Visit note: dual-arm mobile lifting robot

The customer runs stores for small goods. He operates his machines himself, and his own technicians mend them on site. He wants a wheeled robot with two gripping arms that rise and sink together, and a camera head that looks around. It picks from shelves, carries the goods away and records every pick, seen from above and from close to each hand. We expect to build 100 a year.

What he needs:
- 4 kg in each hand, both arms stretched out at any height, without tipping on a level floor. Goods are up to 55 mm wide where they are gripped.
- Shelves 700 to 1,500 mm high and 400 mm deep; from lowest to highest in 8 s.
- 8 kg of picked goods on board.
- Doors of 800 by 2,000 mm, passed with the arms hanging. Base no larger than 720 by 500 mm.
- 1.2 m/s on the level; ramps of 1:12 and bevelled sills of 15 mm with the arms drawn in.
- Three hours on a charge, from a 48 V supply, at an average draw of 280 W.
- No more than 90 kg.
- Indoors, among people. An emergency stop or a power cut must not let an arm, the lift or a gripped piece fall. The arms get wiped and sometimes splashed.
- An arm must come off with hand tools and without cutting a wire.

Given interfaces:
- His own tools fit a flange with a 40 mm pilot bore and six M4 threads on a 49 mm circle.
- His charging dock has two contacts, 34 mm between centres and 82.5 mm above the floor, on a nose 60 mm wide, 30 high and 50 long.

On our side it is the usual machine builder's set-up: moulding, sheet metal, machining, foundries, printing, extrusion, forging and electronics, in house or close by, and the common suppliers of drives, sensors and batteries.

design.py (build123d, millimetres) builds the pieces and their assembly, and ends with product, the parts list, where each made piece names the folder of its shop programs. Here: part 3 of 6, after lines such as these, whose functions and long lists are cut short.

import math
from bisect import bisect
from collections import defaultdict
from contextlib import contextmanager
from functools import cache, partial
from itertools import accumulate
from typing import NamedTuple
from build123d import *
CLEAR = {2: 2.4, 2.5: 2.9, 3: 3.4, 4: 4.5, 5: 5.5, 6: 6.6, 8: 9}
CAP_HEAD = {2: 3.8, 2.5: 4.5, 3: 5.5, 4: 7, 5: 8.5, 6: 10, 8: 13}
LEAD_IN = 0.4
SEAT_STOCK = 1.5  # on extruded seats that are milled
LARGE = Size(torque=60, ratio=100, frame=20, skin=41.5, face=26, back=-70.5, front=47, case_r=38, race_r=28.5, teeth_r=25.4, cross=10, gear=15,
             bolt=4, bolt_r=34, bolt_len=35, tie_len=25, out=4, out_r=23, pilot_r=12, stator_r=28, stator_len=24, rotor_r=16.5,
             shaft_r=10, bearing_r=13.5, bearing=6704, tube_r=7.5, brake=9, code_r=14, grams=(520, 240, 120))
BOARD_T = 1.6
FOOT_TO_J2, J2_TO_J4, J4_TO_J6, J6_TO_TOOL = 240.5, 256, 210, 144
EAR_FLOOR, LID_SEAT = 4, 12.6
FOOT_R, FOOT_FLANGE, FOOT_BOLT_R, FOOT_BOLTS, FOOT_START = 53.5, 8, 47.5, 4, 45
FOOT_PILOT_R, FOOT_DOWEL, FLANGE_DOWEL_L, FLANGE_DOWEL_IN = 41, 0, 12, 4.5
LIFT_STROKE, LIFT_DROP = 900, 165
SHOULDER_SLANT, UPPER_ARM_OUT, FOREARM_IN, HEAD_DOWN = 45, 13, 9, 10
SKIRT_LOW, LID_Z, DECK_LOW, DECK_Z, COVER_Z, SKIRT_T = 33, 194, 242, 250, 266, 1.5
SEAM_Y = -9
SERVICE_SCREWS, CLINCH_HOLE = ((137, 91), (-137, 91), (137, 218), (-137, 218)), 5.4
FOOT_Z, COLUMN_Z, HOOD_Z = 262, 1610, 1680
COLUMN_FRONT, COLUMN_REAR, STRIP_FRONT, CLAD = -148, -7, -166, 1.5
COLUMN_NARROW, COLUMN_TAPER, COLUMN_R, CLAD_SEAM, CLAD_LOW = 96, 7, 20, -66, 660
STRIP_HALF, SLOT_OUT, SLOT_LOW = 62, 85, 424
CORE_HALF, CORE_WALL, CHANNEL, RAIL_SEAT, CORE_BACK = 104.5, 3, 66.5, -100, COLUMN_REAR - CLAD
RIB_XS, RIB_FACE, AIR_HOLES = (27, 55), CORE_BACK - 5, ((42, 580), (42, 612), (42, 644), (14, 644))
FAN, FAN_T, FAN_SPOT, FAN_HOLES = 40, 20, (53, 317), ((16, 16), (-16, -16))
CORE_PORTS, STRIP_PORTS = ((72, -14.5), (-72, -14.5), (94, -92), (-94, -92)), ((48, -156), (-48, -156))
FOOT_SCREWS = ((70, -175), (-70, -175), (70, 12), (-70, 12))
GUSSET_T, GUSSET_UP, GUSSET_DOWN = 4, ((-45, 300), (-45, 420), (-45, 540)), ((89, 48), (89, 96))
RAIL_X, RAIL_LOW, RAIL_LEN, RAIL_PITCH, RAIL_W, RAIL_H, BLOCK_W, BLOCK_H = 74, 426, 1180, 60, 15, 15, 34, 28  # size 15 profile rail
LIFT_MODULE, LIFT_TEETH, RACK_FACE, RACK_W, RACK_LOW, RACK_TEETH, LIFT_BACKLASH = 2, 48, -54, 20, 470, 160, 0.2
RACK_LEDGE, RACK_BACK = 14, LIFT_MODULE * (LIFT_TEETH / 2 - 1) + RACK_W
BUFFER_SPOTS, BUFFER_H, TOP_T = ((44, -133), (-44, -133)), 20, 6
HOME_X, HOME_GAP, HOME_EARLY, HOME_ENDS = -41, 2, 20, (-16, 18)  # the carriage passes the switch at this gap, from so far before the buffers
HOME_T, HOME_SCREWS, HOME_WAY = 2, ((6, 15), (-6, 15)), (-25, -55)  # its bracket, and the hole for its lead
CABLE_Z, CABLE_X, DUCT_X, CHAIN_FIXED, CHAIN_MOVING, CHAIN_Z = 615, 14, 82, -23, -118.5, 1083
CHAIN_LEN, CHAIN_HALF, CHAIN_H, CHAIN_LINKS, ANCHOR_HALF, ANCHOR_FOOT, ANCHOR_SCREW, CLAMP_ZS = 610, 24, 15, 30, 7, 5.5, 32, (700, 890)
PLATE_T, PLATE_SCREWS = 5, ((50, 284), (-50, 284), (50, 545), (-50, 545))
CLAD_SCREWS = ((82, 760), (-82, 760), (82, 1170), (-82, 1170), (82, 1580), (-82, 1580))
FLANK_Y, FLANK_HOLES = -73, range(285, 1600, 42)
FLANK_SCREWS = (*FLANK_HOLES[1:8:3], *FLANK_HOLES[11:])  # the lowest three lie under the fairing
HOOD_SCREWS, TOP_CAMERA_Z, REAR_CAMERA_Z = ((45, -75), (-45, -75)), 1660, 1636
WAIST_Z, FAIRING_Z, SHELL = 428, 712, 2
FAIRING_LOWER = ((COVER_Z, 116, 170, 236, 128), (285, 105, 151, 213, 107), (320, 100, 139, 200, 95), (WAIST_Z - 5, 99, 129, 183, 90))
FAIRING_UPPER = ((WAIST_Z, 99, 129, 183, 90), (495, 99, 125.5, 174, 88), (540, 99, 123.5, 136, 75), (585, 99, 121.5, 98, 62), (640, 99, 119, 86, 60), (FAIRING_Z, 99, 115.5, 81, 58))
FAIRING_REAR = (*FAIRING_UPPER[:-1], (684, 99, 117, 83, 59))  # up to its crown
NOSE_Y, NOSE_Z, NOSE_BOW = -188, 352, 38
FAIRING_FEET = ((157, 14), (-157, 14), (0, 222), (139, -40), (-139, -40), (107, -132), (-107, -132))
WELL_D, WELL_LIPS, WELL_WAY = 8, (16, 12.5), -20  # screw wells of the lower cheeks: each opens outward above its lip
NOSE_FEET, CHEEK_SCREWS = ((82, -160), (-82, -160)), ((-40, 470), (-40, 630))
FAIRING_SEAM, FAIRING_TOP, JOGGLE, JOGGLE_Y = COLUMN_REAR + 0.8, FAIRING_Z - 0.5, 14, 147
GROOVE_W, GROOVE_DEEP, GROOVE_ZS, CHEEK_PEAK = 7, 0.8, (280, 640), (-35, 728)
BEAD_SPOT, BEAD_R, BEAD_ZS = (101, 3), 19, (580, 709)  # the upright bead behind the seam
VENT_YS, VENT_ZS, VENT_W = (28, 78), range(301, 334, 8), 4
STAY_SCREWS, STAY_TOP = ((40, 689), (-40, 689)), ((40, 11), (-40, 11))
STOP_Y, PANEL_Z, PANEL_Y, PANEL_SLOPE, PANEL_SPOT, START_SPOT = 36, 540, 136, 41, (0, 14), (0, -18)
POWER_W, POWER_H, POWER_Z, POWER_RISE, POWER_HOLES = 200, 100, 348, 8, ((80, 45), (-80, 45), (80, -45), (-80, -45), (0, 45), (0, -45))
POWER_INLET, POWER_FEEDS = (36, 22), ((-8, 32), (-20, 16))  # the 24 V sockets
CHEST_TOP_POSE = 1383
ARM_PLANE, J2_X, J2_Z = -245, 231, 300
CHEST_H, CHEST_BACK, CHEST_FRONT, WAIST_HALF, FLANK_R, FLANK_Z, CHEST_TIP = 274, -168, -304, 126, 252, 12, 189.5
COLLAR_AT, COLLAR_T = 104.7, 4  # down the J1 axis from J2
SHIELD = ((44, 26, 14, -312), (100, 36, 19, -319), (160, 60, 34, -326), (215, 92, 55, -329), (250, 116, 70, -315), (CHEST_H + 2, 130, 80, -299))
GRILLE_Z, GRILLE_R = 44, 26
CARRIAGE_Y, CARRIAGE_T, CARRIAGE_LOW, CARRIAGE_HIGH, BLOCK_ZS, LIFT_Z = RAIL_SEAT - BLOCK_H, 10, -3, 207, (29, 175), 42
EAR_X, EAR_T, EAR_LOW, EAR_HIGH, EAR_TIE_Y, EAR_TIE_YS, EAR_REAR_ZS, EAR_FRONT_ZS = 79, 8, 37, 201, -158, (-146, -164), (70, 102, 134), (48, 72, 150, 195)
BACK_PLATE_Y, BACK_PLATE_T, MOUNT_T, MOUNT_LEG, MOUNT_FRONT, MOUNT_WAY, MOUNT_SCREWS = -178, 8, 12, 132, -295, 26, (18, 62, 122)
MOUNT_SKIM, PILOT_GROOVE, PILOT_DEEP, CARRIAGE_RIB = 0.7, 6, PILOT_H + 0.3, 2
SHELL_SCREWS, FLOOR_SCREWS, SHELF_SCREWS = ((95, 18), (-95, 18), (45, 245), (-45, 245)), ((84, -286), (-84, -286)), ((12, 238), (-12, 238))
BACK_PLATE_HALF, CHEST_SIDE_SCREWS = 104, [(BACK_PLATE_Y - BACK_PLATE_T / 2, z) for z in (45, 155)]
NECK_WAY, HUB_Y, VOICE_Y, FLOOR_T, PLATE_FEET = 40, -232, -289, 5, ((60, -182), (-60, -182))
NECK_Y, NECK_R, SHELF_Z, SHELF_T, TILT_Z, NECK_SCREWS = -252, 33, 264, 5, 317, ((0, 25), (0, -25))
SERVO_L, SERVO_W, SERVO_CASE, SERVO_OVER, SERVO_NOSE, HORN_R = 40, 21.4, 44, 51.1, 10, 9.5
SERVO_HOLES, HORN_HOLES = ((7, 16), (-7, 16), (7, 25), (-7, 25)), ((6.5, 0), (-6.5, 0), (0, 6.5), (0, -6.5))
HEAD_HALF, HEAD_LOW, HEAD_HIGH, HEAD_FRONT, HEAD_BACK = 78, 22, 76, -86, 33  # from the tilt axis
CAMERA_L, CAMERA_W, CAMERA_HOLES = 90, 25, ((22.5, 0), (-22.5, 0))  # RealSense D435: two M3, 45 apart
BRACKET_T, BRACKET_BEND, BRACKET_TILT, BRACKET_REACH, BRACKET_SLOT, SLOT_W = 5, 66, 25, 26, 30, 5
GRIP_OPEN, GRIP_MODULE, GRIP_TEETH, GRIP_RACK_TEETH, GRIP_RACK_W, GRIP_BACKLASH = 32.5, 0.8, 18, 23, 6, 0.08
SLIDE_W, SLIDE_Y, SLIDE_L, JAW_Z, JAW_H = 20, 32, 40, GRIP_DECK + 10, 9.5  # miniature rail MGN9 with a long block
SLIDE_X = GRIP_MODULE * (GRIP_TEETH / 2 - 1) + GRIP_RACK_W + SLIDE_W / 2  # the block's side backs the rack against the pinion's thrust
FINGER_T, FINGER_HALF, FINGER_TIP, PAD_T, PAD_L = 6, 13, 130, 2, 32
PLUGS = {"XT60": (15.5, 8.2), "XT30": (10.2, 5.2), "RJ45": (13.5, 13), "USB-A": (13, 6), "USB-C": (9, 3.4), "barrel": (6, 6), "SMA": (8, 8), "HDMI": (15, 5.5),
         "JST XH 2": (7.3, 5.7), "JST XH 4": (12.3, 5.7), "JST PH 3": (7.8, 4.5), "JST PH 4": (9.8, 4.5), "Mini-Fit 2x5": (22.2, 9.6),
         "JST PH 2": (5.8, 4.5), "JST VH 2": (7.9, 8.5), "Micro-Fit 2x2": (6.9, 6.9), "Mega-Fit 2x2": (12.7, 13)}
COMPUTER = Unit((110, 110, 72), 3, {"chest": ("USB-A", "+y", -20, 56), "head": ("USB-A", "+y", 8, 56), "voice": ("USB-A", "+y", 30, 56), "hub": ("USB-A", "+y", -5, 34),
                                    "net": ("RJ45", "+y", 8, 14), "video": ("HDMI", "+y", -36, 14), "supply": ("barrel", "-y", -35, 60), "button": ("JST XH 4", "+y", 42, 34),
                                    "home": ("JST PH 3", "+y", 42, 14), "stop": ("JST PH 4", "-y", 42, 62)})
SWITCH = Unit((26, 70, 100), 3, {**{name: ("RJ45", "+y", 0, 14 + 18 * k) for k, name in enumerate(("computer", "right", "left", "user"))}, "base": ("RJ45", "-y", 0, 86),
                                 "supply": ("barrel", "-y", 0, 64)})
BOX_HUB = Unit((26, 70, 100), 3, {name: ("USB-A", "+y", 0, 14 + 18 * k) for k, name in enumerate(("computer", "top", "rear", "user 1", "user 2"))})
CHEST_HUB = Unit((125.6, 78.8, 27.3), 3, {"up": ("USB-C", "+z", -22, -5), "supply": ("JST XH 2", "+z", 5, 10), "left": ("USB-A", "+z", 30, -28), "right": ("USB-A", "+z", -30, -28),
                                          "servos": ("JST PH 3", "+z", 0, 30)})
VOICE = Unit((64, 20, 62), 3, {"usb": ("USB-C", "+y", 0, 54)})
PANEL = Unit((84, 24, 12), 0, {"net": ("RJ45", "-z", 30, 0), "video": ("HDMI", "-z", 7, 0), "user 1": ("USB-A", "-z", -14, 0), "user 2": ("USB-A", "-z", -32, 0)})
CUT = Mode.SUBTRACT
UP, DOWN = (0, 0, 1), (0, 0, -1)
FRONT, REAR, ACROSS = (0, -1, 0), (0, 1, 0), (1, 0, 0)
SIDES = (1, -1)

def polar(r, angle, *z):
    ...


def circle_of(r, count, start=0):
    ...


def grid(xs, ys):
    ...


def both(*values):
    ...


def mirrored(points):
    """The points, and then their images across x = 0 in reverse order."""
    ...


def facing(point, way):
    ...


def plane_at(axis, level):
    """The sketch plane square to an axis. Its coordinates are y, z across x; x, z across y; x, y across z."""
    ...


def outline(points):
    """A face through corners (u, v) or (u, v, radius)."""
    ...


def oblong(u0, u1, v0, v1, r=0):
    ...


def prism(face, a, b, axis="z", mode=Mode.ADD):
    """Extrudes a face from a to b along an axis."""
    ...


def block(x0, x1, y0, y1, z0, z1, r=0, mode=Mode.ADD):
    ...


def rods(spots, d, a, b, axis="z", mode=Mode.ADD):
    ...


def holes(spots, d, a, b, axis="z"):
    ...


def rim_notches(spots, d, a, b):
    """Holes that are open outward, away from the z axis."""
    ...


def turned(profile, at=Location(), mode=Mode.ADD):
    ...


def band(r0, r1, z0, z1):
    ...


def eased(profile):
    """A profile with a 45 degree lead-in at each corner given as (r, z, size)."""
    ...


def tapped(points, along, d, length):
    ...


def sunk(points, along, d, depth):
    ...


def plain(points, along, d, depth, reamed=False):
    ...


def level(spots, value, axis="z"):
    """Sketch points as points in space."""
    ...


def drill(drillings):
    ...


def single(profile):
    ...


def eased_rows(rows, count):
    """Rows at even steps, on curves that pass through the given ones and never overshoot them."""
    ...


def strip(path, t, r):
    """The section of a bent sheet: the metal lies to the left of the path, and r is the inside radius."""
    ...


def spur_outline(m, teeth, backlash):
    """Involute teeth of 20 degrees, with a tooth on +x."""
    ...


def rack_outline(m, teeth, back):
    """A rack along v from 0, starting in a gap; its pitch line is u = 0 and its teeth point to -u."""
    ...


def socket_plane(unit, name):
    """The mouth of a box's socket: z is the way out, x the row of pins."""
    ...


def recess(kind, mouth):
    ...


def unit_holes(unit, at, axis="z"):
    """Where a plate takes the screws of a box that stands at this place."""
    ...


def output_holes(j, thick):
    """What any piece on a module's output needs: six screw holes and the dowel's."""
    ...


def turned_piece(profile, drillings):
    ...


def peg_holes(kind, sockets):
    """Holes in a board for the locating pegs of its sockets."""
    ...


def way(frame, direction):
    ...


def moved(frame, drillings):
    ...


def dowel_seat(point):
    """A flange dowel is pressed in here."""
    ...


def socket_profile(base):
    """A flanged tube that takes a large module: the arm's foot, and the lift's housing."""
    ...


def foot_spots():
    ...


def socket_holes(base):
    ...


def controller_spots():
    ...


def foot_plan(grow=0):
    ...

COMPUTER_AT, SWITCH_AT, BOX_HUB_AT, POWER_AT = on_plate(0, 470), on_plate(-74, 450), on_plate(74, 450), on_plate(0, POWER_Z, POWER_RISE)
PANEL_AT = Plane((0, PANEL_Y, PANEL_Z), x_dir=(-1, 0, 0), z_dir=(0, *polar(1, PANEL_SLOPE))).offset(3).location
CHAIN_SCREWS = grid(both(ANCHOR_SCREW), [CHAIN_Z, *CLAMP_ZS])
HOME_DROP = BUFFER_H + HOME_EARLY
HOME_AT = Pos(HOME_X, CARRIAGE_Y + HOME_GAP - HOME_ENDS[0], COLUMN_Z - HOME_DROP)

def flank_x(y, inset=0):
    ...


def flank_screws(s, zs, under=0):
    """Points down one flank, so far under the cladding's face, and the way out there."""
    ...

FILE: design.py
def column_plan(inset=0):
    """The column's outside, over cladding and strip."""
    front, rear = COLUMN_FRONT + inset, COLUMN_REAR - inset
    return outline(mirrored([(32, STRIP_FRONT + inset, 80), (STRIP_HALF, STRIP_FRONT + 4 + inset, 40), (flank_x(front, inset), front, 3), (flank_x(rear, inset), rear, COLUMN_R - inset)]))


def rail_zs():
    return [RAIL_LOW + z for z in range(20, RAIL_LEN, RAIL_PITCH)]


def rack_screws():
    return [(LIFT_MODULE * LIFT_TEETH / 2 + 10, RACK_LOW + z) for z in range(62, 1000, 125)]


def core_seats():
    """The seats of the two rails and the rack: open edge, shoulder and level. The right rail has play, and is set parallel to the left."""
    return [(CHANNEL, RAIL_X + RAIL_W / 2, RAIL_SEAT), (-CHANNEL, -RAIL_X - RAIL_W / 2 - 0.5, RAIL_SEAT), (CHANNEL - RACK_LEDGE, RACK_BACK, RACK_FACE + RACK_W)]


def core_extrusion():
    front, inner, ledge = COLUMN_FRONT + 2 * CLAD, CORE_BACK - CORE_WALL, RAIL_SEAT - SEAT_STOCK
    with BuildPart() as core:
        with BuildSketch(Plane.XY.offset(FOOT_Z)):
            add(outline(mirrored([(flank_x(front, CLAD), front), (CORE_HALF, CLAD_SEAM - 0.5), (CORE_HALF, CORE_BACK, 16)])))
            add(outline(mirrored([(flank_x(front - 1, CLAD + CORE_WALL), front - 1), (flank_x(ledge, CLAD + CORE_WALL), ledge, 1),
                                  (CHANNEL, ledge), (CHANNEL, inner, 2)])), mode=CUT)
            for s in SIDES:
                add(outline([(s * x, y, 2) for x, y in ((CHANNEL + CORE_WALL, RAIL_SEAT + 6), (86, RAIL_SEAT + 6), (90, -86), (flank_x(-84, CLAD + CORE_WALL), -84), (CORE_HALF - 5, -60),
                                                        (CORE_HALF - 5, -22), (91, inner - 1), (79, inner - 1), (77, -20), (CHANNEL + CORE_WALL, -22))]), mode=CUT)
                add(oblong(s * RIB_XS[0], s * RIB_XS[1], RIB_FACE, inner + 1))  # thread for the screws in the back
            add(oblong(CHANNEL - RACK_LEDGE, CHANNEL + 1, RACK_FACE + RACK_W - SEAT_STOCK, RACK_FACE + RACK_W + 7))  # ledge for the rack
            with Locations(*CORE_PORTS):
                Circle(2.5, mode=CUT)
        extrude(amount=COLUMN_Z - FOOT_Z)
    return core.part


def make_column_core():
    with BuildPart() as core:
        add(core_extrusion())
        for edge, shoulder, y in core_seats():
            block(edge, shoulder, y - SEAT_STOCK, y, FOOT_Z, COLUMN_Z, mode=CUT)
        for s in SIDES:
            points, out = flank_screws(s, FLANK_SCREWS, CLAD)
            drill(tapped(points, tuple(-out), 3, 5.5))
        drill(tapped(level(CORE_PORTS, FOOT_Z), UP, 6, 21) + tapped(level(CORE_PORTS, COLUMN_Z), DOWN, 6, 17))
        drill(tapped(level(grid(both(RAIL_X), rail_zs()), RAIL_SEAT, "y"), REAR, 4, 8) + tapped(level(rack_screws(), RACK_FACE + RACK_W, "y"), REAR, 5, 9))
        drill(tapped(level([*PLATE_SCREWS, *CHAIN_SCREWS, *STAY_SCREWS], CORE_BACK, "y"), FRONT, 4, 7.5) + tapped(level(CLAD_SCREWS, CORE_BACK, "y"), FRONT, 3, 5.5))
        drill(plain(level(mirrored([(CABLE_X, CABLE_Z), *AIR_HOLES]), CORE_BACK, "y"), FRONT, 22, 6) + plain(level(grid(both(DUCT_X + 3), [CABLE_Z]), CORE_BACK, "y"), FRONT, 14, 10))
        drill([h for s in SIDES for spots, d in ((GUSSET_UP, 5), (CHEEK_SCREWS, 4)) for h in tapped(level(spots, s * CORE_HALF, "x"), (-s, 0, 0), d, 7)])
    return core.part


def make_front_strip():
    crown = [(32, STRIP_FRONT, 80), (STRIP_HALF, STRIP_FRONT + 4, 2), (STRIP_HALF, COLUMN_FRONT - 3), (STRIP_HALF - 2, COLUMN_FRONT - 3), (STRIP_HALF - 2, STRIP_FRONT + 5.8, 1)]
    with BuildPart() as strip_:
        with BuildSketch(Plane.XY.offset(FOOT_Z)):
            add(outline(mirrored([*crown, (32, STRIP_FRONT + 2, 80)])))
            for x, y in STRIP_PORTS:
                add(oblong(-x, x, y + 2, y + 4))  # a second wall makes it a box
                add(outline([(x - 4, y - 6.5), (x + 4, y - 6.5), (x + 4, y + 4, 3.5), (x - 4, y + 4, 3.5)]))
            with Locations(*STRIP_PORTS):
                Circle(1.65, mode=CUT)
        extrude(amount=COLUMN_Z - FOOT_Z)
        drill(plain(level(STRIP_PORTS, FOOT_Z), UP, 4.2, 10) + tapped(level(STRIP_PORTS, COLUMN_Z), DOWN, 4, 12))
    return strip_.part


def make_side_cladding():
    """Drawn about its middle height, so that it serves the other side upside down."""
    half = (COLUMN_Z - FOOT_Z) / 2
    with BuildPart() as sheet:
        prism(strip([(SLOT_OUT, COLUMN_FRONT), (COLUMN_NARROW, COLUMN_FRONT), (flank_x(CLAD_SEAM - 1), CLAD_SEAM - 1)], CLAD, CLAD), -half, half)
        points, out = flank_screws(1, [z - FOOT_Z - half for z in FLANK_HOLES])
        drill(plain(points, tuple(-out), CLEAR[3], CLAD + 1))
    return sheet.part


def make_rear_cladding():
    with BuildPart() as sheet:
        prism(strip(mirrored([(flank_x(y), y) for y in (CLAD_SEAM + 1, COLUMN_REAR)]), CLAD, COLUMN_R - CLAD), CLAD_LOW, COLUMN_Z)
        holes(CLAD_SCREWS, CLEAR[3], CORE_BACK - 1, 0, "y")
        holes(STAY_SCREWS, CLEAR[4], CORE_BACK - 1, 0, "y")
    return sheet.part


def make_column_foot():
    with BuildPart() as foot:
        prism(outline(mirrored([*foot_plan(), (CORE_HALF, 24, 6)])), DECK_Z, FOOT_Z)
        drill(sunk(level(CORE_PORTS + BUFFER_SPOTS, DECK_Z), UP, 6, 13) + plain(level(STRIP_PORTS, DECK_Z), UP, 3.98, 13.5, True) + plain(level(FOOT_SCREWS, DECK_Z), UP, CLEAR[6], 13))
        drill(tapped(level(NOSE_FEET, FOOT_Z), DOWN, 4, 8))
    return foot.part


def make_column_top():
    top = COLUMN_Z + TOP_T
    with BuildPart() as plate:
        prism(column_plan(SHELL + 0.4), COLUMN_Z, top)
        holes(grid(both(DUCT_X + 2), [-50]), 22, COLUMN_Z, top)
        holes([HOME_WAY], 14, COLUMN_Z, top)
        drill(moved(HOME_AT, tapped(level(HOME_SCREWS, HOME_DROP), UP, 3, 7.5)))
        drill(plain(level(CORE_PORTS, top), DOWN, CLEAR[6], 7) + plain(level(STRIP_PORTS, top), DOWN, CLEAR[4], 7))
        drill(tapped(level(BUFFER_SPOTS, top), DOWN, 6, 8.5) + tapped(level(HOOD_SCREWS, top), DOWN, 4, 8))
    return plate.part


def make_column_hood():
    with BuildPart() as hood:
        prism(column_plan(), COLUMN_Z, HOOD_Z)
        fillet(hood.edges().group_by(Axis.Z)[-1], 2.5)
        prism(outline([(STRIP_FRONT + y, TOP_CAMERA_Z + z) for y, z in ((1.5, 8), (-4, 8), (-4, 10), (1.5, 14))]), -20, 20, "x")  # brow over the camera
        prism(column_plan(SHELL), COLUMN_Z, HOOD_Z - SHELL, mode=CUT)
        rods(HOOD_SCREWS, 13, COLUMN_Z + TOP_T, HOOD_Z - 1)
        holes(HOOD_SCREWS, 9, COLUMN_Z + 10, HOOD_Z)
        holes(HOOD_SCREWS, CLEAR[4], COLUMN_Z, HOOD_Z)
        holes([(0, TOP_CAMERA_Z)], 14.4, STRIP_FRONT - 1, STRIP_FRONT + 4, "y")
        holes([(0, REAR_CAMERA_Z)], 14.4, COLUMN_REAR - 4, COLUMN_REAR + 1, "y")
    return hood.part


EYE_PORT = Plane((0, 0, -16), x_dir=(1, 0, 0), z_dir=DOWN)


def make_column_camera():
    with BuildPart() as camera:
        block(-15, 15, -15, 15, -16, 0, 3)
        turned([(0, 0), (7, 0), (7, 3.5, 1), (4, 3.5), (0, 2.5)])
        recess("USB-C", EYE_PORT)
    return camera.part


def make_home_switch():
    return single(band(0, 4, *HOME_ENDS))


def make_home_bracket():
    """About the switch, which looks at the carriage's back: an overrun passes it by and ends on the buffers."""
    with BuildPart() as bracket:
        prism(strip([(22, HOME_DROP), (0, HOME_DROP), (0, -10)], HOME_T, HOME_T), -11, 11, "x")
        holes([(0, 0)], 8.5, 0, HOME_T, "y")
        holes(HOME_SCREWS, CLEAR[3], HOME_DROP - HOME_T, HOME_DROP)
    return bracket.part


def fan_frame(s):
    return Plane((s * (CORE_HALF + GUSSET_T), *FAN_SPOT), x_dir=REAR, z_dir=(s, 0, 0)).location


def make_fan():
    """Draws air in at the vents; it leaves past the computer, through the column."""
    with BuildPart() as fan:
        block(-FAN / 2, FAN / 2, -FAN / 2, FAN / 2, 0, FAN_T, 3)
        turned(band(10, FAN / 2 - 1, 0, FAN_T), mode=CUT)
        for a in range(0, 360, 72):
            prism(Rot(0, 0, a) * oblong(8, FAN / 2 - 0.7, -1, 1), 0, FAN_T - 2)
        holes(grid(both(FAN_HOLES[0][0]), both(FAN_HOLES[0][1])), CLEAR[3], 0, FAN_T)
    return fan.part

def gusset(s):
    with BuildPart() as plate:
        prism(strip([(CORE_HALF - 23, DECK_Z), (CORE_HALF + GUSSET_T, DECK_Z), (CORE_HALF + GUSSET_T, DECK_Z + 22)], GUSSET_T, GUSSET_T), 32, 112, "y")
        prism(outline([(-60, DECK_Z + 22, 5), (112, DECK_Z + 22), (112, 300, 10), (-25, 556, 5), (-60, 556, 5)]), CORE_HALF, CORE_HALF + GUSSET_T, "x")
        holes([*GUSSET_UP, CHEEK_SCREWS[0]], CLEAR[5], 100, 120, "x")
        holes(GUSSET_DOWN, 7, DECK_Z, DECK_Z + 5)
        holes([FAN_SPOT], FAN - 4, 100, 120, "x")
        if s < 0:
            mirror(about=Plane.YZ, mode=Mode.REPLACE)
        drill(moved(fan_frame(s), tapped(level(FAN_HOLES, 0), DOWN, 3, 6.5)))
    return plate.part


def make_left_gusset():
    return gusset(1)


def make_right_gusset():
    return gusset(-1)


def make_equipment_plate():
    boxes = [p for unit, at in ((COMPUTER, COMPUTER_AT), (SWITCH, SWITCH_AT), (BOX_HUB, BOX_HUB_AT)) for p in unit_holes(unit, at, "y")]
    with BuildPart() as plate:
        prism(oblong(-90, 90, 274, 556, 6), CORE_BACK, CORE_BACK + PLATE_T, "y")
        drill(sunk(level(boxes, CORE_BACK, "y"), REAR, 3, 6) + plain(level(PLATE_SCREWS, CORE_BACK, "y"), REAR, CLEAR[4], 6))
        drill(tapped([(x, CORE_BACK, POWER_Z + z) for x, z in POWER_HOLES], REAR, 3, 6.5))
    return plate.part


def make_power_board():
    with BuildPart() as board:
        block(-POWER_W / 2, POWER_W / 2, -POWER_H / 2, POWER_H / 2, 0, BOARD_T)
        holes(POWER_HOLES, 3.2, 0, BOARD_T)
        peg_holes("Mega-Fit 2x2", [POWER_INLET])
        peg_holes("Mega-Fit 2x1", POWER_FEEDS)
    return board.part


def make_lift_rail():
    """Its seat is y = 0."""
    with BuildPart() as rail:
        prism(outline(mirrored([(RAIL_W / 2, 0), (RAIL_W / 2, -4), (5.5, -6), (5.5, -9), (RAIL_W / 2, -11), (RAIL_W / 2, -RAIL_H)])), RAIL_LOW, RAIL_LOW + RAIL_LEN)
        holes(grid([0], rail_zs()), 4.5, -RAIL_H, 0, "y")
        holes(grid([0], rail_zs()), 7.5, -RAIL_H, -10, "y")
    return rail.part


def make_lift_block():
    with BuildPart() as runner:
        block(-BLOCK_W / 2, BLOCK_W / 2, -BLOCK_H, -4.3, -30.5, 30.5)
        prism(outline(mirrored([(7.3, -4.2), (5.55, -6), (5.55, -9), (7.55, -11), (7.55, -RAIL_H - 0.05)])), -31, 31, mode=CUT)
        holes(grid(both(13), both(13)), 4, -BLOCK_H, 5 - BLOCK_H, "y")
    return runner.part


def make_lift_rack():
    with BuildPart() as rack:
        prism(Pos(LIFT_MODULE * LIFT_TEETH / 2, RACK_LOW) * rack_outline(LIFT_MODULE, RACK_TEETH, RACK_W - LIFT_MODULE), RACK_FACE, RACK_FACE + RACK_W, "y")
        holes(rack_screws(), 6, RACK_FACE, RACK_FACE + RACK_W, "y")  # wide, so that its back lies on the shoulder
        holes(rack_screws(), 10, RACK_FACE, RACK_FACE + 7, "y")
    return rack.part


def lift_pinion_profile():
    tip, well = LIFT_MODULE * (LIFT_TEETH / 2 + 1), 36
    return eased([(LARGE.pilot_r, EAR_FLOOR), (well, EAR_FLOOR), (well, RACK_W, LEAD_IN), (tip, RACK_W), (tip, 0), (LARGE.pilot_r, 0, LEAD_IN)])


def make_lift_pinion():
    with BuildPart() as pinion:
        prism(spur_outline(LIFT_MODULE, LIFT_TEETH, LIFT_BACKLASH), 0, RACK_W)
        turned([(r + (r > 40), z) for r, z in lift_pinion_profile()], mode=Mode.INTERSECT)
        drill(output_holes(LARGE, EAR_FLOOR))
    return pinion.part


def make_lift_housing():
    return turned_piece(socket_profile(CARRIAGE_Y - RACK_FACE), socket_holes(CARRIAGE_Y - RACK_FACE))


BUFFER_POST = CHEST_TOP_POSE + CARRIAGE_LOW - LIFT_STROKE - BUFFER_H - FOOT_Z


def make_buffer_post():
    with BuildPart() as post:
        rods([(0, 0)], 20, 0, BUFFER_POST)
        drill(tapped([(0, 0, 0)], UP, 6, 21) + tapped([(0, 0, BUFFER_POST)], DOWN, 6, 10))
    return post.part


def make_buffer():
    return single([(0, -6), (3, -6), (3, 0), (10, 0), (10, BUFFER_H, 2), (0, BUFFER_H)])


def make_chain_anchor():
    """Grips the two bundles, and at the energy chain takes one of its ends. Its seat is y = 0, and the bundles lie toward -y."""
    off, h = CHAIN_FIXED - RIB_FACE, ANCHOR_HALF
    with BuildPart() as anchor:
        block(-ANCHOR_SCREW - 6, ANCHOR_SCREW + 6, -ANCHOR_FOOT, 0, -h, h)
        block(-CHAIN_HALF, CHAIN_HALF, off - CHAIN_H / 2, 0, -h, h, 2)
        holes(grid(both(CABLE_X), [off]), 8.2, -h, h)
        for x in both(CABLE_X):
            block(x - 2.2, x + 2.2, off - 9, off, -h, h, mode=CUT)
        holes(grid(both(ANCHOR_SCREW), [0]), CLEAR[4], -6, 0, "y")
        for s in SIDES:
            holes([(off, 0)], 4.5, s * (CHAIN_HALF - 2), s * CHAIN_HALF, "x")
    return anchor.part


def make_energy_chain():
    """Two side bands with cross bars; the pins of its end links snap into the anchors."""
    r, ends = (CHAIN_FIXED - CHAIN_MOVING) / 2, ((CHAIN_FIXED, CHAIN_Z), (CHAIN_MOVING, CHAIN_Z + LIFT_STROKE / 2 - LIFT_DROP))
    bend = (CHAIN_LEN - math.pi * r + sum(z for _, z in ends)) / 2 + ANCHOR_HALF
    (a, b), (c, d) = ([(0, y, z + ANCHOR_HALF), (0, y, bend)] for y, z in ends)
    middle = Wire([Edge.make_line(a, b), Edge.make_three_point_arc(b, (0, CHAIN_FIXED - r, bend + r), d), Edge.make_line(d, c)])
    across = lambda s: Plane(middle @ (s / CHAIN_LEN), x_dir=ACROSS, z_dir=middle % (s / CHAIN_LEN))
    pitch, half = CHAIN_LEN / CHAIN_LINKS, CHAIN_H / 2
    with BuildPart() as chain:
        for s in SIDES:
            sweep(across(0) * oblong(s * (CHAIN_HALF - 2), s * (CHAIN_HALF + 1.5), -half, half), middle)
            extrude([across((k + 0.5) * pitch) * oblong(-CHAIN_HALF, CHAIN_HALF, s * (half - 2), s * (half - 0.5)) for k in range(CHAIN_LINKS)], 4, both=True)
            for y, z in ends:
                block(s * (CHAIN_HALF + 0.05), s * (CHAIN_HALF + 1.5), y - 4, y + 4, z - 4, z + ANCHOR_HALF)
            rods(ends, 4.1, s * (CHAIN_HALF - 0.6), s * (CHAIN_HALF + 1), "x")
        extrude([across(k * pitch) * oblong(s * (CHAIN_HALF + 0.7), s * 30, -9, 9) for k in range(1, CHAIN_LINKS) for s in SIDES], 0.4, both=True, mode=CUT)
    return chain.part


# ---------------------------------------------------------------- fairing
def fairing_section(z, front, half, back, r, inset):
    points = [(front - inset, COLUMN_FRONT + inset), (half - inset, SEAM_Y - 10, 40), (half - 2 - inset, back - 1.2 * inset, r - inset)]
    return Plane.XY.offset(z) * outline(mirrored(points))


def flare(z):
    """How much thicker the wall is, measured level, where it spreads toward the deck."""
    return 1 + 0.5 * max(0, 1 - (z - COVER_Z) / 45) ** 2


@cache
def fairing_body(rows, inset=0):
    rows = eased_rows(rows, 26) if rows[0][0] > COVER_Z else [eased_rows(rows, 91)[k * (k + 3) // 2] for k in range(13)]  # closer where it spreads
    return Solid.make_loft([fairing_section(*row, inset * flare(row[0])).outer_wire() for row in rows])


def lower_fairing_form(wall):
    """The outside of the lower rear fairing or, with its wall, the tool that it is formed on."""
    with BuildPart() as form:
        add(fairing_body(FAIRING_LOWER, wall))
        joggle = ((FAIRING_LOWER[-1][0], 0), (WAIST_Z, SHELL + 0.3), (WAIST_Z + JOGGLE + 7 * wall, SHELL + 1.8 + wall * 0.75))
        loft([fairing_section(z, *FAIRING_LOWER[-1][1:], inset + wall) for z, inset in joggle], ruled=True)
        for (x, y), turn in zip(FAIRING_FEET, (0, 180, 90)):  # notches for the screws
            loft([Pos(x, y, COVER_Z + SHELL - wall + up) * Rot(0, 0, turn) * oblong(-r - wall, 80, -w - wall / 2, w + wall / 2, r - 1 + wall / 2)
                  for up, r, w in ((0, 6, 6), (40, 9, 32))], ruled=True, mode=CUT)
    return form.part


def joggle_screws():
    """Where the screws between the two rear fairings bear, and the way that their heads look."""
    point, out = max(fairing_body(FAIRING_REAR).find_intersection_points(Axis((0, JOGGLE_Y, WAIST_Z + JOGGLE / 2), ACROSS)), key=lambda hit: hit[0].X)
    return [((s * point.X, point.Y, point.Z), (s * out.X, out.Y, out.Z)) for s in SIDES]


def joggle_holes(d):
    return [h for point, out in joggle_screws() for h in plain([tuple(Vector(point) + out)], tuple(-Vector(out)), d, 7)]


def make_lower_rear_fairing():
    with BuildPart() as shell:
        add(lower_fairing_form(0))
        add(lower_fairing_form(SHELL), mode=CUT)
        extrude(Pos(0, 0, 0.1) * fairing_section(*FAIRING_LOWER[0], 0.8), 200, dir=UP, mode=Mode.INTERSECT)  # blunts the rim
        block(-200, 200, -200, FAIRING_SEAM, 0, 800, mode=CUT)
        for z in VENT_ZS:
            prism(oblong(*VENT_YS, z - VENT_W / 2, z + VENT_W / 2, VENT_W), -200, 200, "x", CUT)
        drill(plain(level(FAIRING_FEET[:3], COVER_Z + SHELL), DOWN, 4, 3) + joggle_holes(4.1))
    return shell.part


def upper_fairing_form(wall):
    z, front, half, back, r = FAIRING_REAR[-1]
    high = FAIRING_TOP - z
    with BuildPart() as form:
        add(fairing_body(FAIRING_REAR, wall))
        loft([fairing_section(z + (high - wall) * up / math.sin(math.radians(80)), front - 10 * (1 - out), half - 10 * (1 - out) - up, back - high * (1 - out) - up, r - 18 * (1 - out), wall * out)
              for out, up in (polar(1, a) for a in range(0, 81, 10))])
        for p in mirrored([BEAD_SPOT]):
            turned([(0, BEAD_ZS[0]), (BEAD_R + 1 - wall, BEAD_ZS[0]), (BEAD_R - 1 - wall, BEAD_ZS[1] - wall, 12 - wall), (0, BEAD_ZS[1] - wall)], Pos(*p) * Rot(0, 0, -90))
        loft([PANEL_AT * Pos(0, 0, -wall - down) * oblong(-48 - more, 48 + more, -33 - more, 33 + more, 8 + more) for down, more in ((0, -0.3 * wall), (14, 19 - 0.3 * wall))], ruled=True)
    return form.part


def make_upper_rear_fairing():
    w, d, _ = PANEL.size
    with BuildPart() as shell:
        add(upper_fairing_form(0))
        add(upper_fairing_form(SHELL), mode=CUT)
        block(-200, 200, -200, FAIRING_SEAM, 0, 800, mode=CUT)
        extrude(PANEL_AT * Pos(*PANEL_SPOT) * oblong(-w / 2 - 0.2, w / 2 + 0.2, -d / 2 - 0.2, d / 2 + 0.2, 3), -5, mode=CUT)
        drill(plain([(0, STOP_Y, FAIRING_TOP)], DOWN, 22.5, 3) + plain(level(STAY_TOP, FAIRING_TOP), DOWN, 5, 3) + joggle_holes(5.2))
        drill(moved(PANEL_AT, plain([(*START_SPOT, 0)], DOWN, 19.5, 3)))
    return shell.part


def make_fairing_stay():
    top = FAIRING_TOP - SHELL
    with BuildPart() as stay:
        prism(strip([(COLUMN_REAR + 26, top), (COLUMN_REAR, top), (COLUMN_REAR, top - 30)], 3, 4), -50, 50, "x")
        holes(STAY_SCREWS, CLEAR[4], COLUMN_REAR, 0, "y")
        holes(STAY_TOP, CLINCH_HOLE, top - 3, top)
    return stay.part


def nose_form(inset):
    """A ramp across a bowed front: the two meet in a U-shaped crease."""
    back = COLUMN_FRONT + 2 * inset - 0.3
    with BuildPart() as form:
        with BuildSketch(Plane.XY.offset(COVER_Z)):
            with Locations((0, NOSE_Y + NOSE_BOW)):
                Ellipse(COLUMN_NARROW - inset, NOSE_BOW - inset)
        extrude(amount=SLOT_LOW - COVER_Z)
        prism(outline([(back, COVER_Z), (NOSE_Y + inset - 1, COVER_Z), (NOSE_Y + inset - 1, NOSE_Z - inset - 1), (STRIP_FRONT - 2.5 + inset, NOSE_Z + 26 - inset, 20),
                       (STRIP_FRONT - 2.5 + inset, SLOT_LOW - inset), (back, SLOT_LOW - inset)]), -200, 200, "x", Mode.INTERSECT)
    return form.part


def make_nose():
    """Closes the lower end of the column's slots."""
    with BuildPart() as shell:
        add(nose_form(0))
        block(-COLUMN_NARROW - 0.3, COLUMN_NARROW + 0.3, NOSE_Y - 0.5, COLUMN_FRONT - 0.3, COVER_Z, COVER_Z + 3.5)  # a sole over the column's foot and its screws
        holes(FOOT_SCREWS[:2], CAP_HEAD[6] + 1.5, COVER_Z, FOOT_Z + 6.3)
        add(nose_form(SHELL), mode=CUT)
        prism(oblong(-STRIP_HALF + 2, STRIP_HALF - 2, NOSE_Z + 26, 600, 44), -200, STRIP_FRONT, "y", CUT)
        block(-STRIP_HALF - 0.5, STRIP_HALF + 0.5, STRIP_FRONT - 0.5, -100, NOSE_Z, 600, mode=CUT)
        for x, y in NOSE_FEET:
            block(x, math.copysign(COLUMN_NARROW - 1.5, x), y + 4, y + 9, COVER_Z, COVER_Z + 13)
        rods(NOSE_FEET, 12, FOOT_Z, COVER_Z + 13)
        holes(NOSE_FEET, 8, COVER_Z, WAIST_Z)
        holes(NOSE_FEET, CLEAR[4], FOOT_Z, COVER_Z)
    return shell.part


def seam_groove(rows):
    """The sunk band down a cheek's rear edge."""
    with BuildPart(mode=Mode.PRIVATE) as groove:
        block(COLUMN_NARROW, 200, FAIRING_SEAM - 0.8 - GROOVE_W, FAIRING_SEAM, *GROOVE_ZS)
        add(fairing_body(rows, GROOVE_DEEP), mode=CUT)
    add(groove.part, mode=CUT)


def lower_cheek(s):
    feet, rows = FAIRING_FEET[3::2], (*FAIRING_LOWER[:-1], (WAIST_Z - 0.5, *FAIRING_UPPER[0][1:]))
    with BuildPart(mode=Mode.PRIVATE) as room:
        add(fairing_body(rows, SHELL))
        holes(feet, 12, COVER_Z, WAIST_Z)  # leaves a wall behind the driver's way
    with BuildPart() as shell:
        add(fairing_body(rows))
        add(room.part, mode=CUT)
        block(COLUMN_NARROW + 0.6, 200, -200, FAIRING_SEAM - 0.8, 0, 800, mode=Mode.INTERSECT)
        seam_groove(rows)
        rods(feet, 13, COVER_Z, COVER_Z + 13)
        holes(feet, WELL_D, COVER_Z + SHELL, WAIST_Z)
        for foot, lip in zip(feet, WELL_LIPS):
            prism(Pos(*foot) * Rot(0, 0, WELL_WAY) * oblong(0, 2 * WELL_D, -WELL_D / 2, WELL_D / 2), COVER_Z + lip, WAIST_Z, mode=CUT)
        holes(feet, 4, COVER_Z, COVER_Z + SHELL)
        if s < 0:
            mirror(about=Plane.YZ, mode=Mode.REPLACE)
    return shell.part


def make_left_lower_cheek():
    return lower_cheek(1)


def make_right_lower_cheek():
    return lower_cheek(-1)


def cheek(s):
    with BuildPart(mode=Mode.PRIVATE) as blend:  # its top edge sweeps up the column
        extrude(fairing_section(*FAIRING_UPPER[-1], 0.3), CHEEK_PEAK[1] - FAIRING_Z, dir=UP)
        prism(outline([(COLUMN_FRONT, FAIRING_Z - 1), (SEAM_Y - 2, FAIRING_Z - 1), (*CHEEK_PEAK, 8)]), 0, 200, "x", Mode.INTERSECT)
    with BuildPart() as shell:
        add(fairing_body(FAIRING_UPPER))
        add(blend.part)
        add(fairing_body(FAIRING_UPPER, SHELL).split(Plane.XY.offset(FAIRING_Z - SHELL), Keep.BOTTOM), mode=CUT)
        block(COLUMN_NARROW + 0.6, 200, -200, FAIRING_SEAM - 0.8, 0, 800, mode=Mode.INTERSECT)
        prism(column_plan(-0.5), 0, 800, mode=CUT)
        seam_groove(FAIRING_UPPER)
        for (y, z), x in zip(CHEEK_SCREWS, (121.5, 115)):
            rods([(y, z)], 13, CORE_HALF + GUSSET_T * (z < 550), x, "x")
        holes(CHEEK_SCREWS, CLEAR[4], 100, 140, "x")
        holes(CHEEK_SCREWS, 8.4, CORE_HALF + 7, 140, "x")
        if s < 0:
            mirror(about=Plane.YZ, mode=Mode.REPLACE)
    return shell.part


def make_left_cheek():
    return cheek(1)


def make_right_cheek():
    return cheek(-1)


def make_user_panel():
    """Feed-through sockets for Ethernet, video and USB; it snaps into its window."""
    w, d, h = PANEL.size
    with BuildPart() as panel:
        block(-w / 2, w / 2, -d / 2, d / 2, -h, 0, 3)
        block(-w / 2 - 3, w / 2 + 3, -d / 2 - 3, d / 2 + 3, 0, 5, 3)
        block(-w / 2 - 0.7, w / 2 + 0.7, -4, 4, -SHELL - 2, -SHELL)
        for name, (kind, _, u, v) in PANEL.sockets.items():
            recess(kind, socket_plane(PANEL, name))
            block(u - PLUGS[kind][0] / 2, u + PLUGS[kind][0] / 2, v - PLUGS[kind][1] / 2, v + PLUGS[kind][1] / 2, 2, 5, mode=CUT)
    return panel.part


# ---------------------------------------------------------------- carriage and chest
BACK_FACE = BACK_PLATE_Y - BACK_PLATE_T
LIFT_AT = Plane((0, RACK_FACE, LIFT_Z), x_dir=(1, 0, 0), z_dir=REAR).location
CHEST_HUB_AT, VOICE_AT = Pos(0, HUB_Y, 0), Pos(0, VOICE_Y, 0)
ANCHOR_Z = CHAIN_Z + LIFT_STROKE / 2 - CHEST_TOP_POSE


def along_j1(s, down):
    """A place on a J1 axis, so far down from J2: z runs up the axis, and x to the rear."""
    x, z = polar(1, SHOULDER_SLANT)
    return Plane((s * (J2_X - down * x), ARM_PLANE, J2_Z - down * z), x_dir=REAR, z_dir=(s * x, 0, z)).location


def on_mount(s, run, under=0):
    """(x, z) on the arm mount, so far down a leg from the ridge and so far under its face."""
    x, _, z = along_j1(1, FOOT_TO_J2).position
    return s * (run - under) * math.sqrt(0.5), x + z - (run + under) * math.sqrt(0.5)


def mount_screws():
    return [on_mount(s, run, MOUNT_T / 2) for s in SIDES for run in MOUNT_SCREWS]


def block_screws():
    return [(x + dx, z + dz) for x, z in grid(both(RAIL_X), BLOCK_ZS) for dx, dz in grid(both(13), both(13))]


def carriage_blank():
    front, back = CARRIAGE_Y - CARRIAGE_T, CARRIAGE_Y + CARRIAGE_RIB
    with BuildPart() as plate:
        prism(oblong(-91, 91, CARRIAGE_LOW, CARRIAGE_HIGH, 3), front, back, "y")
        holes([(0, LIFT_Z)], 74, front, back, "y")
        for s in SIDES:
            prism(outline([(s * x, z, 4) for x, z in ((22, 90), (44, 90), (54, 80), (75.5, 80), (75.5, 95), (70, 100), (70, 138), (22, 138))]), front, back, "y", CUT)
    return plate.part


def make_carriage():
    """Its back is milled flat, but for two ribs that the left rail's blocks lie against."""
    front, rib = CARRIAGE_Y - CARRIAGE_T, RAIL_X - BLOCK_W / 2
    with BuildPart() as plate:
        add(carriage_blank())
        block(-100, 100, CARRIAGE_Y, 0, CARRIAGE_LOW, CARRIAGE_HIGH, mode=CUT)
        for z in BLOCK_ZS:
            block(rib - 3, rib, CARRIAGE_Y, CARRIAGE_Y + CARRIAGE_RIB, z - 20, z + 20)
        holes([(0, LIFT_Z)], 2 * FOOT_PILOT_R, CARRIAGE_Y - PILOT_DEEP, CARRIAGE_Y, "y")
        drill(plain(level(block_screws(), front, "y"), REAR, CLEAR[4], 11) + plain(level(grid(both(EAR_X), EAR_REAR_ZS), front, "y"), REAR, CLEAR[5], 11))
        drill(tapped([(x, front, LIFT_Z + z) for x, z in foot_spots()], REAR, 6, 12.5) + tapped(level(grid(both(ANCHOR_SCREW), [ANCHOR_Z]), front, "y"), REAR, 4, 12))
    return plate.part


def make_carriage_ear():
    back = CARRIAGE_Y - CARRIAGE_T
    with BuildPart() as ear:
        block(-EAR_T / 2, EAR_T / 2, BACK_PLATE_Y, back, EAR_LOW, EAR_HIGH)
        drill(tapped(level(grid([0], EAR_REAR_ZS), back, "y"), FRONT, 5, 12) + tapped(level(grid([0], EAR_FRONT_ZS), BACK_PLATE_Y, "y"), REAR, 5, 14))
        drill(plain(level(grid([EAR_TIE_Y], (42, 56)) + grid(EAR_TIE_YS, (85, 95)), EAR_T / 2, "x"), (-1, 0, 0), 4, EAR_T + 1))  # for cable ties
    return ear.part


def make_back_plate():
    with BuildPart() as plate:
        prism(outline(mirrored([(BACK_PLATE_HALF, 0, 3), (BACK_PLATE_HALF, 215, 10), (60, 256, 6)])), BACK_FACE, BACK_PLATE_Y, "y")
        prism(outline(mirrored([(73, 40, 6), (73, 77), (75.5, 82, 4), (75.5, 98, 6), (0, 168, 10)])), BACK_FACE, BACK_PLATE_Y, "y", CUT)
        for spots, d in ((mount_screws(), CLEAR[6]), (grid(both(EAR_X), EAR_FRONT_ZS), CLEAR[5]), (SHELL_SCREWS, 4)):
            drill(plain(level(spots, BACK_FACE, "y"), REAR, d, 9) if d < 6 else sunk(level(spots, BACK_PLATE_Y, "y"), FRONT, 6, 9))
        drill(tapped(level(SHELF_SCREWS, BACK_FACE, "y"), REAR, 4, 10) + tapped(level(PLATE_FEET, 0), UP, 4, 9))
        drill([h for s in SIDES for h in tapped(level(CHEST_SIDE_SCREWS, s * BACK_PLATE_HALF, "x"), (-s, 0, 0), 4, 9)])
    return plate.part


def mount_angle(stock=0):
    with BuildPart() as angle:
        prism(outline([on_mount(1, -stock, -stock), on_mount(1, MOUNT_LEG, -stock), on_mount(1, MOUNT_LEG, MOUNT_T), on_mount(1, MOUNT_T, MOUNT_T), on_mount(-1, MOUNT_LEG, MOUNT_T),
                       on_mount(-1, MOUNT_LEG, -stock)]), MOUNT_FRONT, BACK_FACE, "y")
    return angle.part


def make_arm_mount():
    """A length of heavy angle, ridge up: each leg is faced, and takes an arm's spigot and dowel."""
    with BuildPart() as mount:
        add(mount_angle())
        for s in SIDES:
            at = along_j1(s, FOOT_TO_J2)
            turned(band(0, MOUNT_WAY, -MOUNT_T - 1, 1), at, CUT)
            turned(band(FOOT_PILOT_R - PILOT_GROOVE, FOOT_PILOT_R, -PILOT_DEEP, 1), at, CUT)
            drill(moved(at, tapped(level(foot_spots(), 0.1), DOWN, 6, 14.5) + tapped(level(controller_spots(), 0.1), DOWN, 3, 6) + dowel_seat(polar(FOOT_BOLT_R, FOOT_DOWEL, 0.1))))
            x, z = on_mount(s, NECK_WAY)
            drill(plain([(x, BACK_FACE - 15, z)], way(at, DOWN), 16, 13))
        drill(tapped(level(mount_screws(), BACK_FACE, "y"), FRONT, 6, 14))
    return mount.part


def make_chest_floor():
    with BuildPart() as floor:
        prism(outline(mirrored([(WAIST_HALF, CHEST_FRONT, 50), (WAIST_HALF, CHEST_BACK, 30)])), -FLOOR_T, 0)
        drill(sunk(level(unit_holes(CHEST_HUB, CHEST_HUB_AT) + unit_holes(VOICE, VOICE_AT), -FLOOR_T), UP, 3, 6))
        drill(sunk(level(PLATE_FEET, -FLOOR_T), UP, 4, 6) + plain(level(FLOOR_SCREWS, -FLOOR_T), UP, 4, 6))
    return floor.part


@cache
def chest_body(inset=0):
    """The chest as a solid: its flanks sweep from the waist out to the shoulders on one radius."""
    front, back, half, top = CHEST_FRONT + inset, CHEST_BACK - inset, WAIST_HALF - inset, CHEST_H - inset
    plan = outline([(-20, front), (half, front, 50 - inset), (half, back, 30 - inset), (-20, back)])
    shield = [Plane.XY.offset(z) * outline([(0, ridge + inset), (face - inset / 2, ridge + 0.06 * face + inset), (root - inset, max(CHEST_FRONT + 0.5, ridge + 9) + inset), (root - inset, -280), (0, -280)])
              for z, root, face, ridge in eased_rows(SHIELD, 11)]
    with BuildPart() as chest:
        prism(plan, -inset, FLANK_Z)
        revolve(Plane.XY.offset(FLANK_Z) * plan, Axis((WAIST_HALF + FLANK_R, 0, FLANK_Z), REAR), 50)
        prism(outline([(-30, -inset), (20, -inset), (20, 120), (110, 300), (-30, 300)]), front, back, "y")
        prism(oblong(front - 0.01, back + 0.01, -50, top, 14 - inset), 0, CHEST_TIP - inset, "x", Mode.INTERSECT)
        with BuildPart(mode=Mode.PRIVATE) as breast:
            loft(shield)
            block(0, 200, -400, 0, 0, top - 0.5, mode=Mode.INTERSECT)
        add(breast.part)
        extrude(along_j1(1, COLLAR_AT + COLLAR_T + inset) * oblong(-150, 150, -150, 150), 150, mode=CUT)
        mirror(about=Plane.YZ)
        turned([(0, -8), (GRILLE_R + 3 - inset, -8), (GRILLE_R - 3 - inset, 9 - inset), (0, 9 - inset)], facing((0, CHEST_FRONT, GRILLE_Z), FRONT))
        add(Pos(0, -330, CHEST_H + 57) * Rot(25, 0, 0) * Solid.make_cylinder(84 + inset, 200, Plane.XZ.offset(-100)), mode=CUT)  # collar, under the chin
    return chest.part


def chest_screws():
    """The screws that join the two shells: where each head bears, and the way it looks."""
    return [((s * WAIST_HALF, ARM_PLANE + 10, FLANK_Z - 2), (s, 0, 0)) for s in SIDES] + [((s * 70, ARM_PLANE + 10, CHEST_H), UP) for s in SIDES]


def chest_shell(y0, y1):
    add(chest_body())
    add(chest_body(SHELL), mode=CUT)
    block(-250, 250, y0, y1, -10, 400, mode=Mode.INTERSECT)
    for s in SIDES:
        turned(band(0, LARGE.skin + 0.6, -SHELL - 1, 1), along_j1(s, COLLAR_AT + COLLAR_T), CUT)
    holes([(0, NECK_Y)], 52, CHEST_H - 20, CHEST_H + 1)


def make_chest_back():
    with BuildPart(mode=Mode.PRIVATE) as wells:  # for the screws in the flanks
        for s in SIDES:
            rods(CHEST_SIDE_SCREWS, 11, s * BACK_PLATE_HALF, s * CHEST_TIP, "x")
        add(chest_body(SHELL / 2), mode=Mode.INTERSECT)
    with BuildPart() as shell:
        chest_shell(ARM_PLANE + 0.2, 0)
        add(wells.part)
        rods(SHELL_SCREWS, 9, BACK_PLATE_Y, CHEST_BACK - 1, "y")
        holes(SHELL_SCREWS, 2.8, BACK_PLATE_Y, CHEST_BACK - 1, "y")
        for s in SIDES:
            holes(CHEST_SIDE_SCREWS, CLEAR[4], s * BACK_PLATE_HALF, s * CHEST_TIP, "x")
            holes(CHEST_SIDE_SCREWS, 8, s * (BACK_PLATE_HALF + 3), s * CHEST_TIP, "x")
            block(s * 48, s * (SLOT_OUT - 1), CHEST_BACK - 4, CHEST_BACK + 1, EAR_LOW - 1, EAR_HIGH + 1, mode=CUT)
            for p in foot_spots()[::3]:  # for the driver
                turned(band(0, 3.2, -SHELL - 1, 1), along_j1(s, COLLAR_AT + COLLAR_T) * Pos(*p), CUT)
        for point, out in chest_screws():
            turned(band(0, 1.7, -4, 1), facing(point, out), CUT)
    return shell.part


def make_chest_front():
    with BuildPart() as shell:
        chest_shell(-400, ARM_PLANE - 0.2)
        for point, out in chest_screws():
            at = Plane(point, x_dir=FRONT, z_dir=out)
            extrude(at.offset(-SHELL) * oblong(-5, 18, -5, 5), -8)
            extrude(at.offset(-1) * oblong(10.2, 18, -5, 5), -2)
            turned(band(0, 1.15, -11, 0), at.location, CUT)
        for x, y in FLOOR_SCREWS:
            block(x - 5, x + 5, CHEST_FRONT + 2.2, y + 5, 0, 12)
        holes(FLOOR_SCREWS, 2.8, 0, 10)
        holes([(x, GRILLE_Z + z) for x, z in [(0, 0), *circle_of(6, 6), *circle_of(12, 12), *circle_of(18, 18)]], 4, CHEST_FRONT - 20, CHEST_FRONT - 2, "y")
        holes([(0, -19)], 58, CHEST_FRONT - 1, CHEST_FRONT + 4, "y")
        for s in SIDES:  # microphone slots
            prism(Pos(s * 86, 208) * Rot(0, 0, -s * 33) * oblong(-2, 2, -24, 24, 2), -340, CHEST_FRONT + 4, "y", CUT)
    return shell.part


def make_shoulder_ring():
    """It stays on the arm's foot when the arm comes off."""
    with BuildPart() as ring:
        turned([(LARGE.skin + 0.15, 0), (51, 0), (50, COLLAR_T, 2), (LARGE.skin + 0.15, COLLAR_T)])
        rim_notches(foot_spots()[::3], 6.4, 0, COLLAR_T)  # for the driver, at the back
    return ring.part


# ---------------------------------------------------------------- head
SERVO_PORTS = Plane((0, SERVO_L - SERVO_NOSE, -12), x_dir=ACROSS, z_dir=REAR), Plane((SERVO_W / 2 + 3.5, 8, -6), x_dir=UP, z_dir=REAR)
PAN_AT = Pos(0, NECK_Y, SHELF_Z - SERVO_CASE / 2)
TILT_AT = Plane((0, NECK_Y, TILT_Z), x_dir=FRONT, z_dir=(1, 0, 0)).location
HORN_Z = SHELF_Z + (SERVO_OVER - SERVO_CASE) / 2
NECK_FLOOR = TILT_Z + SERVO_NOSE - SERVO_L
EYE_Z, FACE_SCREWS = (HEAD_LOW + HEAD_HIGH) / 2, grid(both(48), [HEAD_FRONT + 12])
CAMERA_PORT = Plane((36, 0, 0), x_dir=ACROSS, z_dir=DOWN)


def make_servo_case():
    with BuildPart() as case:
        block(-SERVO_W / 2, SERVO_W / 2, -SERVO_NOSE, SERVO_L - SERVO_NOSE, -SERVO_CASE / 2, SERVO_CASE / 2, 4)
        block(0, SERVO_W / 2 + 7, 0, 8, -11.5, -0.5)
        holes([(0, 0)], 6.1, -SERVO_CASE, SERVO_CASE)
        for s in SIDES:
            holes(SERVO_HOLES, 2, s * SERVO_CASE / 2, s * (SERVO_CASE / 2 - 6))
        for port in SERVO_PORTS:
            recess("JST PH 3", port)
    return case.part


def make_servo_horns():
    a, b = SERVO_CASE / 2 + 0.05, SERVO_OVER / 2
    with BuildPart() as horns:
        turned([(0, -b), (HORN_R, -b), (HORN_R, -a), (3, -a), (3, a), (HORN_R, a), (HORN_R, b), (0, b)])
        holes(HORN_HOLES, 2, -b, b)
    return horns.part


def make_neck_shelf():
    with BuildPart() as shelf:
        prism(strip([(BACK_FACE, 228), (BACK_FACE, SHELF_Z + SHELF_T), (NECK_Y + 12, SHELF_Z + SHELF_T)], SHELF_T, 7), -20, 20, "x")
        drill(plain(level(SHELF_SCREWS, BACK_FACE, "y"), FRONT, CLEAR[4], SHELF_T + 1) + plain([(x, NECK_Y + y, SHELF_Z + SHELF_T) for x, y in SERVO_HOLES], DOWN, CLEAR[2], SHELF_T + 1))
    return shelf.part

def make_neck_base():
    """The turntable on the pan servo, with two lugs for the tilt servo."""
    with BuildPart() as base:
        turned([(0, HORN_Z), (10.5, HORN_Z), (10.5, CHEST_H + 1.5), (NECK_R, CHEST_H + 1.5), (NECK_R, NECK_FLOOR + 7, 3), (NECK_R - 3, NECK_FLOOR + 7), (NECK_R - 3, NECK_FLOOR - 1), (0, NECK_FLOOR - 1)])
        block(-40, 40, -11, 11, NECK_FLOOR - 1, 400, mode=CUT)
        for s in SIDES:
            block(s * (SERVO_CASE / 2 + 0.05), s * (SERVO_CASE / 2 + 3), -10.5, 10.5, NECK_FLOOR - 1, NECK_FLOOR + 10)
        holes(grid(both(7), [TILT_Z - 25]), CLEAR[2], -40, 40, "x")
        holes(HORN_HOLES, CLEAR[2], HORN_Z, NECK_FLOOR)
        holes(HORN_HOLES, 4.4, HORN_Z + 5, NECK_FLOOR)
        block(-12, 12, -20, -11, HORN_Z, NECK_FLOOR, 4.5, CUT)
        holes(NECK_SCREWS, 2.3, NECK_FLOOR - 9.5, NECK_FLOOR)
    return base.part


def make_neck_cover():
    hood = lambda r: outline([(-r, NECK_FLOOR - 1), (r, NECK_FLOOR - 1), (r, TILT_Z + r, r - 0.2), (-r, TILT_Z + r, r - 0.2)])
    with BuildPart() as cover:
        prism(hood(21), -20.5, 20.5, "x")
        block(-4.5, 4.5, -29, 29, NECK_FLOOR - 1, NECK_FLOOR + 1.5, 4)
        holes(NECK_SCREWS, 3.4, 0, NECK_FLOOR + 2)
        prism(hood(19.4), -19, 19, "x", CUT)
        block(-30, 30, -SERVO_W / 2 - 0.3, SERVO_W / 2 + 0.3, 0, TILT_Z + SERVO_NOSE + 0.3, mode=CUT)
        block(1, 10, -30, 16, TILT_Z + 2, 400, mode=CUT)  # for the camera's cable
    return cover.part


def head_section(y, inset):
    return plane_at("y", y) * oblong(inset - HEAD_HALF, HEAD_HALF - inset, HEAD_LOW + inset, HEAD_HIGH - inset, 30)


def head_form(inset):
    """From above its back is a half circle, so that it clears the column when it is panned and tilted up at once."""
    centre, low, high = HEAD_BACK - HEAD_HALF, HEAD_LOW + inset, HEAD_HIGH - inset  # the back's plan
    with BuildPart() as form:
        extrude(head_section(centre, inset), centre - HEAD_FRONT - 3)
        with BuildSketch(plane_at("y", centre)):
            add(oblong(inset - HEAD_HALF, HEAD_HALF - inset, low, high, high - low))
            split(bisect_by=Plane.YZ)
        revolve(axis=Axis((0, centre, 0), UP), revolution_arc=180)
    return form.part


def make_head_shell():
    """About the tilt axis."""
    with BuildPart() as shell:
        add(head_form(0))
        for s in SIDES:
            prism(outline([(-13, EYE_Z), (-13, -13, 12.5), (13, -13, 12.5), (13, EYE_Z)]), s * (SERVO_OVER / 2 + 0.05), s * NECK_R, "x")
            holes(HORN_HOLES, 4.4, s * (SERVO_OVER / 2 + 5), s * 40, "x")
        add(head_form(SHELL), mode=CUT)
        holes(HORN_HOLES, CLEAR[2], -40, 40, "x")
        block(-3, 14, -24, 8, 0, HEAD_LOW + 4, 4, CUT)
        holes(FACE_SCREWS, 3.4, 0, HEAD_LOW + 4)
    return shell.part


def make_head_face():
    back = HEAD_FRONT + CAMERA_W + 2
    with BuildPart() as face:
        extrude(head_section(HEAD_FRONT + 3, 0), 3)
        fillet(face.edges().group_by(Axis.Y)[0], 2)
        block(-28, 28, HEAD_FRONT + 3, back + BRACKET_T, EYE_Z - 16, EYE_Z + 16)
        for x in both(48):
            block(x - 4, x + 4, HEAD_FRONT + 3, HEAD_FRONT + 17, HEAD_LOW + SHELL + 0.05, HEAD_LOW + 12)
        prism(oblong(-CAMERA_L / 2 - 0.3, CAMERA_L / 2 + 0.3, EYE_Z - 12.8, EYE_Z + 12.8, 13), HEAD_FRONT, back, "y", CUT)
        holes([(x, EYE_Z) for x, _ in CAMERA_HOLES], CLEAR[3], back, back + BRACKET_T, "y")
        holes(FACE_SCREWS, 2.3, 0, HEAD_LOW + 11)
    return face.part


def make_head_window():
    with BuildPart() as window:
        prism(oblong(-CAMERA_L / 2 - 0.2, CAMERA_L / 2 + 0.2, EYE_Z - 12.7, EYE_Z + 12.7, 13), HEAD_FRONT - 0.5, HEAD_FRONT + 1.5, "y")
    return window.part


def make_depth_camera():
    """Its back is z = 0."""
    with BuildPart() as camera:
        block(-CAMERA_L / 2, CAMERA_L / 2, -CAMERA_W / 2, CAMERA_W / 2, 0, CAMERA_W, CAMERA_W)
        block(2 - CAMERA_L / 2, CAMERA_L / 2 - 2, 2 - CAMERA_W / 2, CAMERA_W / 2 - 2, CAMERA_W - 0.5, CAMERA_W, CAMERA_W, CUT)
        holes(grid((-32, -17, 4, 33), [0]), 9, CAMERA_W - 2, CAMERA_W)
        holes(CAMERA_HOLES, 3, 0, 3.5)
        recess("USB-C", CAMERA_PORT)
    return camera.part


# ---------------------------------------------------------------- gripper
GRIP_PITCH_R = GRIP_MODULE * GRIP_TEETH / 2
GRIP_RACK_START = -2 * math.pi * GRIP_MODULE
GRIP_SCREWS, GRIP_MOTOR_SCREWS, GRIP_SIDE_ANGLES = grid([0], both(24)), grid([0], both(14)), (90, 210, 330)
GRIP_RAIL_YS, GRIP_RACK_SCREWS = range(-15, 46, 20), grid([10.4], (37, 48))
SLIDE_SCREWS = [(SLIDE_X + x, SLIDE_Y + y) for x, y in grid(both(7.5), both(8))]
FINGER_BACK, FINGER_SCREWS = GRIP_OPEN + PAD_T + FINGER_T, grid(both(3), [JAW_Z + JAW_H / 2])
WRIST_CAMERA_AT = Pos(BRACKET_BEND, 0, 0) * Rot(0, -BRACKET_TILT, 0) * Pos(BRACKET_REACH, 0, BRACKET_T) * Rot(0, 0, 90)
